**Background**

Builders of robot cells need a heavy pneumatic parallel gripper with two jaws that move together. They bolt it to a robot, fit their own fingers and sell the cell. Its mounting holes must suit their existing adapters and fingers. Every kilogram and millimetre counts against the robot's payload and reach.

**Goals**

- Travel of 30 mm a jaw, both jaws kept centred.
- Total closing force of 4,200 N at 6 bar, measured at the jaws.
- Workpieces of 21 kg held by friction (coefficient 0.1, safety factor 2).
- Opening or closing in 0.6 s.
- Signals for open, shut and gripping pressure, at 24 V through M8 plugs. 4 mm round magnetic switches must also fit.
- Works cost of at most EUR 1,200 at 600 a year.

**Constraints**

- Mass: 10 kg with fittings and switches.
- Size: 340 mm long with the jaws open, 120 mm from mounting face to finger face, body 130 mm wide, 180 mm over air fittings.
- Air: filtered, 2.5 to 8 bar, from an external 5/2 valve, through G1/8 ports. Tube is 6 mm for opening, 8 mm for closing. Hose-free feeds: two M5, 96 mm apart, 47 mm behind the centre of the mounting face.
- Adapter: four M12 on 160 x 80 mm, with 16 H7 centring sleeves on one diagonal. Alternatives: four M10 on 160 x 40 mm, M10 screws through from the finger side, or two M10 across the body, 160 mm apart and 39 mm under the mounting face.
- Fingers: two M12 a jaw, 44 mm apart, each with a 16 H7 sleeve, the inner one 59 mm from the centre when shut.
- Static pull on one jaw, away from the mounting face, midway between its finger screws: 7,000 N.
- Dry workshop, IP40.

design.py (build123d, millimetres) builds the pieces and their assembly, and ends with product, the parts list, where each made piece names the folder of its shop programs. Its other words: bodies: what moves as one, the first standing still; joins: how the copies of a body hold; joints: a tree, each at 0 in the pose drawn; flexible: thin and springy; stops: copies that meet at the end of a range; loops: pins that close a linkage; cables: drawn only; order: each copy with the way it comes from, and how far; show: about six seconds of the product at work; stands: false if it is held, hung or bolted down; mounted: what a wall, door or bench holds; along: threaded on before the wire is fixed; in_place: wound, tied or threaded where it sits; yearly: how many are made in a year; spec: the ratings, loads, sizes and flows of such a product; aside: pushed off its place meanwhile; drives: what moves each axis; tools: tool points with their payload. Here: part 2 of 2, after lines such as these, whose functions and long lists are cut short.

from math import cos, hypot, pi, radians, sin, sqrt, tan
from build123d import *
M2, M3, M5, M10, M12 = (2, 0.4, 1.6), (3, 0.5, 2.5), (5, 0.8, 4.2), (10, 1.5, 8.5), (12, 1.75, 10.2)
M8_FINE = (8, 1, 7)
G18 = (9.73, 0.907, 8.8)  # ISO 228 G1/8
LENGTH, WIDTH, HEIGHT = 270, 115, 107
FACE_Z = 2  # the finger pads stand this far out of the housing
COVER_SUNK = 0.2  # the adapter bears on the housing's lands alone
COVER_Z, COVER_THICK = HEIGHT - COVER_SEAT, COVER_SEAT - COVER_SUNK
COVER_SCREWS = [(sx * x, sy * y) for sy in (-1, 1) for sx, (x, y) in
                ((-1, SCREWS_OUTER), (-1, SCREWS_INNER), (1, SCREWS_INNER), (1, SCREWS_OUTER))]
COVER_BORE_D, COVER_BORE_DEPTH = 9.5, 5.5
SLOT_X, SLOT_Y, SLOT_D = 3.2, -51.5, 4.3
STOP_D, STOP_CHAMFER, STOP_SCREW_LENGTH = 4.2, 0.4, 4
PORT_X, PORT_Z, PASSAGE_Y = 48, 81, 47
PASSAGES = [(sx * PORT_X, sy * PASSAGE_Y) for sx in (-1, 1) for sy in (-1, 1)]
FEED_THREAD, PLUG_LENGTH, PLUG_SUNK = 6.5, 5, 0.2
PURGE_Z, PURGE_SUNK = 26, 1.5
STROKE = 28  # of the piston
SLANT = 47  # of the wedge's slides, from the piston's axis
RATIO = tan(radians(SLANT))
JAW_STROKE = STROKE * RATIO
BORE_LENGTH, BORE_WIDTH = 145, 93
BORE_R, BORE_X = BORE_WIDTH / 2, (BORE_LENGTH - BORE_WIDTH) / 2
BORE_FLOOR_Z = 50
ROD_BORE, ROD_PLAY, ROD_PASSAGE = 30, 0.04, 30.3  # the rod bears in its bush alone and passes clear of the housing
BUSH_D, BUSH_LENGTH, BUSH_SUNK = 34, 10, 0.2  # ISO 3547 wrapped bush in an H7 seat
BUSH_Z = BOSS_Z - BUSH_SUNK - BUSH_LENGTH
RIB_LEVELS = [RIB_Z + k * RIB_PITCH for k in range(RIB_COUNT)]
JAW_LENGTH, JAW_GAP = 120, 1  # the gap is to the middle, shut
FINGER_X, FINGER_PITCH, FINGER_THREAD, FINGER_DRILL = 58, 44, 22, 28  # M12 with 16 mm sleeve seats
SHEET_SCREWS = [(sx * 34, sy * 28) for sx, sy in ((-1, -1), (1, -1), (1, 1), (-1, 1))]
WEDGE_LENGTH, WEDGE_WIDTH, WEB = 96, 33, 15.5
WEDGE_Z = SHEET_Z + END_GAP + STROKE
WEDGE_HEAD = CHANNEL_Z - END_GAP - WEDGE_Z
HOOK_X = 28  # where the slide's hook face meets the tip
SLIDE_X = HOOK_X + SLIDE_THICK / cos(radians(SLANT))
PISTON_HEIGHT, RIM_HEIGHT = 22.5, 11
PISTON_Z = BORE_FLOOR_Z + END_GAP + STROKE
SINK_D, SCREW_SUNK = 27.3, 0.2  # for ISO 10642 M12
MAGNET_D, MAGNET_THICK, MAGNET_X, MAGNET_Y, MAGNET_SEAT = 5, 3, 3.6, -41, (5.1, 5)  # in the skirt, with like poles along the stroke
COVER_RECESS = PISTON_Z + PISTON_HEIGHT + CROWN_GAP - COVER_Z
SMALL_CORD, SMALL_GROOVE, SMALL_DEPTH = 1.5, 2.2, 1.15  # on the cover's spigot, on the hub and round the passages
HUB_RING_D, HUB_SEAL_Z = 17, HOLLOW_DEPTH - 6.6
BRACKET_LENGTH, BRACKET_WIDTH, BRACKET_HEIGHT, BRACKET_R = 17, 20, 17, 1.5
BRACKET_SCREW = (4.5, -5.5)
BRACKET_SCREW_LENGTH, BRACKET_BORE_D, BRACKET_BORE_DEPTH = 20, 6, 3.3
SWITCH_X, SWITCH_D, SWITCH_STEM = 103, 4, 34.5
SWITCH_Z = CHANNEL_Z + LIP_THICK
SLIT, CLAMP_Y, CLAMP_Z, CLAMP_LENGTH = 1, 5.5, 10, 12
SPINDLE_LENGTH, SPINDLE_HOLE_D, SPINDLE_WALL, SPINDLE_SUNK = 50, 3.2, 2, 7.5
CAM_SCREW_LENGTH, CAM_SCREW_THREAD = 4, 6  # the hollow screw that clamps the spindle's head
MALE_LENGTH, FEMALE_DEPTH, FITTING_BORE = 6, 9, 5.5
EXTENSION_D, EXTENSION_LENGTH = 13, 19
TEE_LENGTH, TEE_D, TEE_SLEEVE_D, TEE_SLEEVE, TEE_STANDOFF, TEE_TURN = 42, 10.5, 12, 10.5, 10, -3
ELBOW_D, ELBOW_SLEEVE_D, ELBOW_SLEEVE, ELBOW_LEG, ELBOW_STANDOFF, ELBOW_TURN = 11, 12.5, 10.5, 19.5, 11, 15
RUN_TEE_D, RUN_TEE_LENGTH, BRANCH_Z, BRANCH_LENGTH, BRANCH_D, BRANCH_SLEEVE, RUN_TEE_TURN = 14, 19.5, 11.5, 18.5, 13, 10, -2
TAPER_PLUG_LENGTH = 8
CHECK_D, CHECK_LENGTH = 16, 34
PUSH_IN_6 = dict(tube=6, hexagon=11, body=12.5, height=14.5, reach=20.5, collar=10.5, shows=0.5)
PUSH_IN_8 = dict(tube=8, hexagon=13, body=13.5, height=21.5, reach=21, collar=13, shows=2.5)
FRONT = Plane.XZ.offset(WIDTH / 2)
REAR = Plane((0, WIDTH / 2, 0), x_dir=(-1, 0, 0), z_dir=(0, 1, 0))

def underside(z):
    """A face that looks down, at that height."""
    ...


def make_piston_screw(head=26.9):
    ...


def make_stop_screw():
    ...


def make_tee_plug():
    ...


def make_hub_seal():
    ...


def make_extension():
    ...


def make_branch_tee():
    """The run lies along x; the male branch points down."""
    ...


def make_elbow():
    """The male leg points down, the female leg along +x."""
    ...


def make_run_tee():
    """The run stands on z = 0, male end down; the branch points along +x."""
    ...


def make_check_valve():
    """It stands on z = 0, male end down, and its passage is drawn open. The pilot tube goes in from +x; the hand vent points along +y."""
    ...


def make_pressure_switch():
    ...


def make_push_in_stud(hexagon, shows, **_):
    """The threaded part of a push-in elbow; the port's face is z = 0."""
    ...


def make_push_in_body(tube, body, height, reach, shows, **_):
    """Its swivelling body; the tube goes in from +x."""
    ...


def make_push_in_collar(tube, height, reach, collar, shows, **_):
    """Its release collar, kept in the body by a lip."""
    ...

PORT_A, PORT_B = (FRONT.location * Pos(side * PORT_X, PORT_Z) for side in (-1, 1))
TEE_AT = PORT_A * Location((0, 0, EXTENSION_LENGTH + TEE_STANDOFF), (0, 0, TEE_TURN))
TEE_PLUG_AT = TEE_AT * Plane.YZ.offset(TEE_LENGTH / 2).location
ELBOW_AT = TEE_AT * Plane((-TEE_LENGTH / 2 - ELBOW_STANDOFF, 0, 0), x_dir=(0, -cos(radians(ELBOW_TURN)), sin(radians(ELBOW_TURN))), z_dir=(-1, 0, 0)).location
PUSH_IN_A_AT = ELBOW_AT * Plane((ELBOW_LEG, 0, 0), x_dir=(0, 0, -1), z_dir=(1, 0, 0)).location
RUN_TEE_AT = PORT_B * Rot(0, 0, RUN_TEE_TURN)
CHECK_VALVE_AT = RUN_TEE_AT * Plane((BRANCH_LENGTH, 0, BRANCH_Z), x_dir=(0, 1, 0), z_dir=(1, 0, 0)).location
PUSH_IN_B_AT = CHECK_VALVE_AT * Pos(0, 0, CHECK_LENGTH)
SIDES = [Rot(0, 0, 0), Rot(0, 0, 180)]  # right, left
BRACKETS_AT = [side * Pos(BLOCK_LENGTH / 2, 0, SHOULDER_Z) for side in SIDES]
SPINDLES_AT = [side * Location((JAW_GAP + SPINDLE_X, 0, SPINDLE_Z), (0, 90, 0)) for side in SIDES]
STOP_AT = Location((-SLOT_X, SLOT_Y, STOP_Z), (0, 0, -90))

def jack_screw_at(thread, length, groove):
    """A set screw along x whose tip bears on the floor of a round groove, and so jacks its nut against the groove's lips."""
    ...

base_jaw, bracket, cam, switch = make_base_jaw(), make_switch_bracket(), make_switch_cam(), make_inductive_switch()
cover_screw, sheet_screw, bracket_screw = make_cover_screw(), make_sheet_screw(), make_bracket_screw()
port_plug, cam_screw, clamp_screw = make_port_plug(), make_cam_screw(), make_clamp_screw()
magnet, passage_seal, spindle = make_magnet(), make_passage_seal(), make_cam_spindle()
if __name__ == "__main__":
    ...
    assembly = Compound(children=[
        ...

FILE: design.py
        Location((0, 0, PISTON_Z + HUB_SEAL_Z)) * make_hub_seal(),  # Hub seal-1
        *[Pos(x, y, COVER_Z - SMALL_DEPTH / 2) * passage_seal for x, y in PASSAGES],  # Passage seal
        *[Pos(x, MAGNET_Y, PISTON_Z + MAGNET_SEAT[1] - MAGNET_THICK) * magnet for x in (-MAGNET_X, MAGNET_X)],  # Magnet
        Location((0, 0, PISTON_Z + PISTON_HEIGHT - SCREW_SUNK)) * make_piston_screw(),  # Piston screw-1
        *[Pos(x, y, HEIGHT - COVER_SUNK - COVER_BORE_DEPTH) * cover_screw for x, y in COVER_SCREWS],  # Cover screw
        *[underside(FACE_Z).location * Pos(x, y) * sheet_screw for x, y in SHEET_SCREWS],  # Sheet screw
        *[place * Pos(*BRACKET_SCREW, BRACKET_HEIGHT - BRACKET_BORE_DEPTH) * bracket_screw for place in BRACKETS_AT],  # Bracket screw
        *[place * Location((BRACKET_LENGTH - BRACKET_BORE_DEPTH, CLAMP_Y, CLAMP_Z), (0, 90, 0)) * clamp_screw for place in BRACKETS_AT],  # Clamp screw
        *[place * spindle for place in SPINDLES_AT],  # Cam spindle
        *[place * Pos(0, 0, M3[0] + CAM_SCREW_LENGTH) * cam_screw for place in SPINDLES_AT],  # Cam screw
        STOP_AT * jack_screw_at(M2, STOP_SCREW_LENGTH, SLOT_D) * make_stop_screw(),  # Stop screw-1
        *[Pos(x, PASSAGE_Y, HEIGHT - COVER_SUNK - PLUG_SUNK) * port_plug for x in (-PORT_X, PORT_X)],  # Port plug
        *[REAR.location * Pos(x, PORT_Z, -PLUG_SUNK) * port_plug for x in (-PORT_X, PORT_X)],  # Port plug
        FRONT.location * Pos(0, PURGE_Z, -PURGE_SUNK) * port_plug,  # Purge plug-1
        *[side * Pos(SWITCH_X, 0, SWITCH_Z) * switch for side in SIDES],  # Inductive switch
        PORT_A * make_extension(),  # Extension-1
        TEE_AT * make_branch_tee(),  # Branch tee-1
        TEE_PLUG_AT * make_tee_plug(),  # Tee plug-1
        ELBOW_AT * make_elbow(),  # Elbow-1
        PUSH_IN_A_AT * make_push_in_stud(**PUSH_IN_6),  # Push-in stud A-1
        PUSH_IN_A_AT * make_push_in_body(**PUSH_IN_6),  # Push-in body A-1
        PUSH_IN_A_AT * make_push_in_collar(**PUSH_IN_6),  # Push-in collar A-1
        RUN_TEE_AT * make_run_tee(),  # Run tee-1
        CHECK_VALVE_AT * make_check_valve(),  # Check valve-1
        PORT_B * Pos(0, 0, RUN_TEE_LENGTH) * make_pressure_switch(),  # Pressure switch-1
        PUSH_IN_B_AT * make_push_in_stud(**PUSH_IN_8),  # Push-in stud B-1
        PUSH_IN_B_AT * make_push_in_body(**PUSH_IN_8),  # Push-in body B-1
        PUSH_IN_B_AT * make_push_in_collar(**PUSH_IN_8),  # Push-in collar B-1
    ])


def copies(name, count):
    return [f"{name}-{k + 1}" for k in range(count)]


def way(place, direction=(0, 0, 1)):
    """A direction of a placed part, in the product."""
    return [round(v, 5) for v in (place * Pos(*direction)).position - place.position]


def spot(place, x=0, y=0, z=0):
    return [round(v, 2) for v in (place * Pos(x, y, z)).position]


def g18(male, start, end):
    return {"male": male, "d": G18[0], "pitch": G18[1], "from": list(start), "to": list(end)}


def fitting(name, grams, *threads, finish="nickel"):
    return {"bought": name, "material": "brass", "finish": finish, "grams": grams, "threads": list(threads)}


def push_in_pieces(port, sizes):
    name = f"push-in elbow R1/8, {sizes['tube']} mm tube, nickel-plated brass, swivelling, 16 bar"
    return {f"Push-in stud {port}": fitting(name, 7, g18(True, (0, 0, sizes["shows"]), (0, 0, -MALE_LENGTH))),
            f"Push-in body {port}": fitting(name, 17),
            f"Push-in collar {port}": {"bought": name, "material": "acetal (POM)", "finish": "#d9a90c plastic", "grams": 0.5}}


def seal(name):
    return {"bought": name, "material": "rubber NBR", "finish": "black rubber"}


BAR, MOST_BAR, GRIP = 6, 8, 2100  # the grip is that of one jaw, closing
AREA_OPEN = pi * BORE_R**2 + 2 * BORE_X * BORE_WIDTH  # 116 cm2: 6,980 N at 6 bar
AREA_SHUT = AREA_OPEN - pi * ROD_BORE**2 / 4  # 6,550 N; less 125 N of seal drag, and with a friction of 0.1, the two jaws give 4,230 N
SLIDE_AT = ((HOOK_X + SLIDE_X) / 2 + WEDGE_HEAD / 2 * RATIO, WEDGE_Z + WEDGE_HEAD / 2)
OLIVE = "#7f7d5a anodised aluminium"  # hard anodising turns 7075 olive

product = {
    "name": "Pneumatic two-jaw parallel gripper",
    "yearly": 600,
    "pieces": {
        "Housing": {"folder": "housing", "material": "aluminium 7075-T6", "finish": OLIVE},
        "Cylinder cover": {"folder": "cylinder_cover", "material": "aluminium 7075-T6", "finish": OLIVE},
        "Piston": {"folder": "piston", "material": "aluminium 7075-T6", "finish": "aluminium"},
        "Wedge hook": {"folder": "wedge_hook", "material": "case-hardening steel 16MnCr5", "finish": "steel"},
        "Base jaw": {"folder": "base_jaw", "material": "case-hardening steel 16MnCr5", "finish": "steel"},
        "Sheet cover": {"folder": "sheet_cover", "material": "stainless steel 304", "finish": "stainless steel"},
        "Switch bracket": {"folder": "switch_bracket", "material": "acetal (POM)", "finish": "black plastic"},
        "Switch cam": {"folder": "switch_cam", "material": "free-cutting steel 11SMnPb30", "finish": "blackened steel"},
        "Slot stop": {"folder": "slot_stop", "material": "aluminium 6061-T6", "finish": "#1c1c1c anodised aluminium"},
        "Type label": {"folder": "type_label", "material": "PET", "finish": "#2d27a8 plastic"},
        "Rod bush": {"bought": "wrapped composite bush 30 x 34 x 10", "material": "mild steel strip with sintered bronze and PTFE lining", "finish": "tin-plated steel", "grams": 15},
        "Guide band": {"bought": "piston guide band 4 x 1.55, 389 long, fabric laminate with PTFE", "material": "phenolic laminate", "finish": "#4a5a66 plastic", "grams": 3, "flexible": True},
        "Piston seal": seal("quad ring 120.32 x 2.62, NBR 70"),
        "Cover seal": seal("O-ring 120 x 1.5, NBR 70"),
        "Rod seal": seal("ORING 30x2.5"),
        "Hub seal": seal("ORING 17x1.5"),
        "Passage seal": seal("ORING 4x1.5"),
        "Magnet": {"bought": "MAGNET 5x3"},
        "Piston screw": {"bought": "ISO10642 M12x35", "finish": "blackened steel"},
        "Cover screw": {"bought": "ISO4762 M5x16", "finish": "blackened steel"},
        "Sheet screw": {"bought": "ISO7380 M3x6"},
        "Bracket screw": {"bought": "ISO4762 M3x20", "finish": "blackened steel"},
        "Clamp screw": {"bought": "ISO4762 M3x12", "finish": "blackened steel"},
        "Cam spindle": {"bought": "socket head screw M3 x 50, threaded to the head", "material": "stainless steel 304", "finish": "stainless steel", "grams": 2.6,
                        "threads": [{"male": True, "d": M3[0], "pitch": M3[1], "from": [0, 0, -2 * M3[1]], "to": [0, 0, -SPINDLE_LENGTH]}]},
        "Cam screw": {"bought": "hollow lock screw M8x1 x 4, hexagon socket 4 right through", "material": "steel", "finish": "blackened steel", "grams": 1.1,
                      "threads": [{"male": True, "d": M8_FINE[0], "pitch": M8_FINE[1], "from": [0, 0, 0], "to": [0, 0, -CAM_SCREW_LENGTH]}]},
        "Stop screw": {"bought": "ISO4026 M2x4", "finish": "blackened steel"},
        "Port plug": {"bought": "ISO4026 M5x5", "finish": "stainless steel"},
        "Purge plug": {"bought": "ISO4026 M5x5", "finish": "blackened steel"},
        "Inductive switch": {"bought": "inductive proximity switch 4 mm, 1.5 mm range, PNP, 24 V 100 mA, M8 plug", "material": "stainless steel", "finish": "nickel", "grams": 4},
        "Extension": fitting("extension R1/8 to G1/8, 19 long, nickel-plated brass", 15,
                             g18(True, (0, 0, 0), (0, 0, -MALE_LENGTH)), g18(False, (0, 0, EXTENSION_LENGTH), (0, 0, EXTENSION_LENGTH - FEMALE_DEPTH))),
        "Branch tee": fitting("tee G1/8 with male R1/8 branch, nickel-plated brass", 24, g18(True, (0, 0, 2 - TEE_STANDOFF), (0, 0, -TEE_STANDOFF - MALE_LENGTH)),
                              *[g18(False, (s * TEE_LENGTH / 2, 0, 0), (s * (TEE_LENGTH / 2 - FEMALE_DEPTH), 0, 0)) for s in (-1, 1)]),
        "Tee plug": fitting("taper screw plug DIN906 R1/8, nickel-plated brass, hexagon socket 5", 4, g18(True, (0, 0, 0), (0, 0, -TAPER_PLUG_LENGTH))),
        "Elbow": fitting("elbow R1/8 to G1/8, nickel-plated brass", 19, g18(True, (0, 0, 2 - ELBOW_STANDOFF), (0, 0, -ELBOW_STANDOFF - MALE_LENGTH)),
                         g18(False, (ELBOW_LEG, 0, 0), (ELBOW_LEG - FEMALE_DEPTH, 0, 0))),
        "Run tee": fitting("tee G1/8 with male R1/8 run, plated brass", 26, g18(True, (0, 0, 0), (0, 0, -MALE_LENGTH)),
                           g18(False, (0, 0, RUN_TEE_LENGTH), (0, 0, RUN_TEE_LENGTH - FEMALE_DEPTH)),
                           g18(False, (BRANCH_LENGTH, 0, BRANCH_Z), (BRANCH_LENGTH - FEMALE_DEPTH, 0, BRANCH_Z)), finish="zinc steel"),
        "Check valve": fitting("pilot-operated check valve R1/8 to G1/8, hand vent, 4 mm pilot tube, nickel-plated brass, 10 bar", 50,
                               g18(True, (0, 0, 0), (0, 0, -MALE_LENGTH)), g18(False, (0, 0, CHECK_LENGTH), (0, 0, CHECK_LENGTH - FEMALE_DEPTH))),
        "Pressure switch": {"bought": "miniature pressure switch R1/8, 10 bar, PNP, 24 V 100 mA, M8 plug", "material": "aluminium", "finish": "aluminium", "grams": 12,
                            "threads": [g18(True, (0, 0, 0), (0, 0, 1 - MALE_LENGTH))]},
        **push_in_pieces("A", PUSH_IN_6),
        **push_in_pieces("B", PUSH_IN_8),
    },
    "bodies": {
        "housing": ["Housing-1"],
        "piston": ["Piston-1", "Wedge hook-1", "Piston screw-1", "Guide band-1", "Piston seal-1", "Hub seal-1", *copies("Magnet", 2)],
        "right jaw": ["Base jaw-1", "Switch cam-1", "Cam spindle-1", "Cam screw-1"],
        "left jaw": ["Base jaw-2", "Switch cam-2", "Cam spindle-2", "Cam screw-2"],
    },
    # Piston screw 60 N m, cam screws 1.5 N m, bracket and clamp screws 0.2 N m.
    # A cam is set with its switch in place and live, and the jaws where they are to be reported: slacken the cam screw,
    # turn the spindle with a 2.5 mm key through it (0.5 mm a turn) until the switch trips, and tighten the screw on the spindle's head.
    "joins": [["Rod bush-1", "Housing-1", "press"], ["Magnet-1", "Piston-1", "glue"], ["Magnet-2", "Piston-1", "glue"], ["Type label-1", "Housing-1", "glue"],
              *[[f"Inductive switch-{k}", f"Switch bracket-{k}", "clamp"] for k in (1, 2)]],
    "joints": [
        {"name": "piston", "type": "slide", "on": "housing", "moves": "piston", "at": [0, 0, BUSH_Z + BUSH_LENGTH / 2], "axis": [0, 0, -1], "range": [0, STROKE]},
        *[{"name": name, "type": "slide", "on": "housing", "moves": name, "at": [side * (JAW_GAP + JAW_LENGTH / 2), 0, RIB_LEVELS[1]], "axis": [side, 0, 0], "range": [0, JAW_STROKE]}
          for name, side in (("right jaw", 1), ("left jaw", -1))],
    ],
    "stops": [{"joint": "piston", "at": 0, "between": ["Piston-1", "Cylinder cover-1"]}, {"joint": "piston", "at": STROKE, "between": ["Piston-1", "Housing-1"]}],
    "loops": [{"between": [name, "piston"], "type": "slot", "at": [side * SLIDE_AT[0], 0, SLIDE_AT[1]], "axis": [0, 1, 0],
               "along": [side * sin(radians(SLANT)), 0, cos(radians(SLANT))]} for name, side in (("right jaw", 1), ("left jaw", -1))],
    "drives": [{"joint": "piston", "by": ["Housing-1", "Piston-1"], "rated": round(AREA_SHUT * BAR / 10), "peak": round(AREA_SHUT * MOST_BAR / 10), "speed": 60}],
    "tools": [{"on": "Base jaw-1", "at": [0, 0, 0], "payload_kg": 21}],
    # Supplies. Air, 2.5 to 8 bar, 0.63 l swept in a cycle, from a 5/2 valve outside: A opens, B shuts.
    # A 4 mm tube, teed off A's tube, pilots the check valve at B.
    # 24 V, 0.3 A at most, from the robot's I/O supply, to the M8 plugs of the two inductive switches (shut, open) and the pressure switch (gripping).
    # The cell's stop circuit acts on the valve. Hoses and leads belong to the cell and end at the fittings and plugs.
    "cables": [],
    "order": [
        {"put": ["Housing-1"]},
        {"put": ["Rod seal-1"], "from": [0, 0, 1], "travel": 50},
        {"put": ["Rod bush-1"], "from": [0, 0, 1], "travel": 60},
        {"put": ["Port plug-3", "Port plug-4"], "from": [0, 1, 0], "travel": 15},
        {"put": ["Purge plug-1"], "from": [0, -1, 0], "travel": 15},
        *[step for k, side in ((1, 1), (2, -1)) for step in (
            {"group": f"jaw {k}", "steps": [{"put": [f"Base jaw-{k}"]},
                                            {"put": [f"Switch cam-{k}"], "from": [0, 0, 1], "travel": 15},
                                            {"put": [f"Cam spindle-{k}"], "from": [side, 0, 0], "travel": SPINDLE_LENGTH + 10},
                                            {"put": [f"Cam screw-{k}"], "from": [side, 0, 0], "travel": 10}]},
            {"put": [f"@jaw {k}"], "from": [side, 0, 0], "travel": LENGTH / 2 + 5})],
        # One part moves at a time: with the jaws drawn out, the wedge goes in until its rod is in the guide and its head 1 mm under the hooks;
        # each jaw is pushed in until the wall of its rebate meets the wedge's end; the wedge is pushed home and draws the jaws in.
        {"put": ["Wedge hook-1"], "from": [0, 0, -1], "travel": 100,
         "aside": {f"{name}-{k}": [side * WEDGE_LENGTH / 2, 0, 0] for k, side in ((1, 1), (2, -1)) for name in ("Base jaw", "Switch cam", "Cam spindle", "Cam screw")}},
        {"group": "piston", "steps": [{"put": ["Piston-1"]},
                                      {"put": copies("Magnet", 2), "from": [0, 0, -1], "travel": 10},
                                      {"put": ["Hub seal-1"], "from": [0, 0, -1], "travel": 20},
                                      {"put": ["Piston seal-1"], "from": [0, 0, 1], "travel": 25},
                                      {"put": ["Guide band-1"], "in_place": "wound"}]},
        # With the jaws open, a fork under the wedge holds its flat flanks, and takes the piston's push and the screw's torque
        {"put": ["@piston"], "from": [0, 0, 1], "travel": 35},
        {"put": ["Piston screw-1"], "from": [0, 0, 1], "travel": 45},
        {"put": copies("Passage seal", 4), "from": [0, 0, 1], "travel": 15},
        {"group": "cover", "steps": [{"put": ["Cylinder cover-1"]},
                                     {"put": ["Cover seal-1"], "from": [0, 0, -1], "travel": 10},
                                     {"put": copies("Port plug", 2), "from": [0, 0, 1], "travel": 10}]},
        {"put": ["@cover"], "from": [0, 0, 1], "travel": 25},
        {"put": copies("Cover screw", 8), "from": [0, 0, 1], "travel": 25},
        {"put": ["Sheet cover-1"], "from": [0, 0, -1], "travel": 10},
        {"put": copies("Sheet screw", 4), "from": [0, 0, -1], "travel": 12},
        {"put": copies("Switch bracket", 2), "from": [0, 0, 1], "travel": 65},
        {"put": copies("Bracket screw", 2), "from": [0, 0, 1], "travel": 60},
        {"put": copies("Inductive switch", 2), "from": [0, 0, 1], "travel": 65},
        {"put": ["Clamp screw-1"], "from": [1, 0, 0], "travel": 30},
        {"put": ["Clamp screw-2"], "from": [-1, 0, 0], "travel": 30},
        {"put": ["Slot stop-1"], "from": [0, 0, 1], "travel": 50},
        {"put": ["Stop screw-1"], "from": [0, -1, 0], "travel": 15},
        {"put": ["Type label-1"], "from": [0, -1, 0], "travel": 10},
        {"put": ["Extension-1"], "from": [0, -1, 0], "travel": 15},
        # The check valve goes into its tee first: beside the housing, its pilot connection has no room to turn
        {"group": "closing tee", "steps": [{"put": ["Run tee-1"]},
                                           {"put": ["Check valve-1"], "from": way(CHECK_VALVE_AT), "travel": 15}]},
        {"put": ["@closing tee"], "from": [0, -1, 0], "travel": 15},
        {"put": ["Branch tee-1", "Pressure switch-1"], "from": [0, -1, 0], "travel": 15},
        {"put": ["Tee plug-1"], "from": way(TEE_PLUG_AT), "travel": 15},
        {"put": ["Elbow-1"], "from": way(ELBOW_AT), "travel": 15},
        *[{"put": [f"Push-in {part} {port}-1" for part in ("stud", "body", "collar")], "from": way(place), "travel": 15}
          for port, place in (("A", PUSH_IN_A_AT), ("B", PUSH_IN_B_AT))],
    ],
    "show": [{"move": {"piston": STROKE}, "seconds": 1.2}, {"move": {"piston": STROKE / 3}, "seconds": 1.2}, {"move": {"piston": STROKE / 3}, "seconds": 0.8},
             {"move": {"piston": STROKE}, "seconds": 1.2}, {"move": {"piston": 0}, "seconds": 1.4}],
    "stands": False,
    "mounted": ["Housing-1"],
    "spec": {
        "size": [LENGTH, None, HEIGHT],
        "grams": 8700,  # the gripper's 8.5 kg, and an estimate for its fittings and switches
        "ip": 40,
        "mates": [["Housing-1", "G1/8"], ["Housing-1", "M12"], ["Base jaw-1", "M12"]],
        "work": [{"drive": "piston", "by": "fluid", "out": "right jaw", "travel": 30, "newtons": GRIP, "rated": round(AREA_SHUT * BAR / 10)}],
        "loads": [{"in": "Housing-1", "bar": MOST_BAR}, {"joint": "right jaw", "newtons": GRIP * MOST_BAR / BAR},
                  {"on": "Base jaw-1", "newtons": 7000, "way": [0, 0, -1], "at": [JAW_GAP + FINGER_X + FINGER_PITCH / 2, 0, 0]}],  # a static pull on one finger
        "flows": [
            {"of": "air", "bar": MOST_BAR, "in": spot(PUSH_IN_A_AT, PUSH_IN_6["reach"] - 3, 0, PUSH_IN_6["shows"] + PUSH_IN_6["height"]), "out": [-BORE_X, 0, COVER_Z + COVER_RECESS - 2],
             "open": {"piston": STROKE / 2}, "bore": 2},
            {"of": "air", "bar": MOST_BAR, "in": spot(PUSH_IN_B_AT, PUSH_IN_8["reach"] - 3, 0, PUSH_IN_8["shows"] + PUSH_IN_8["height"]), "out": [BORE_X, -35, BORE_FLOOR_Z + 5], "bore": 2},
        ],
    },
}
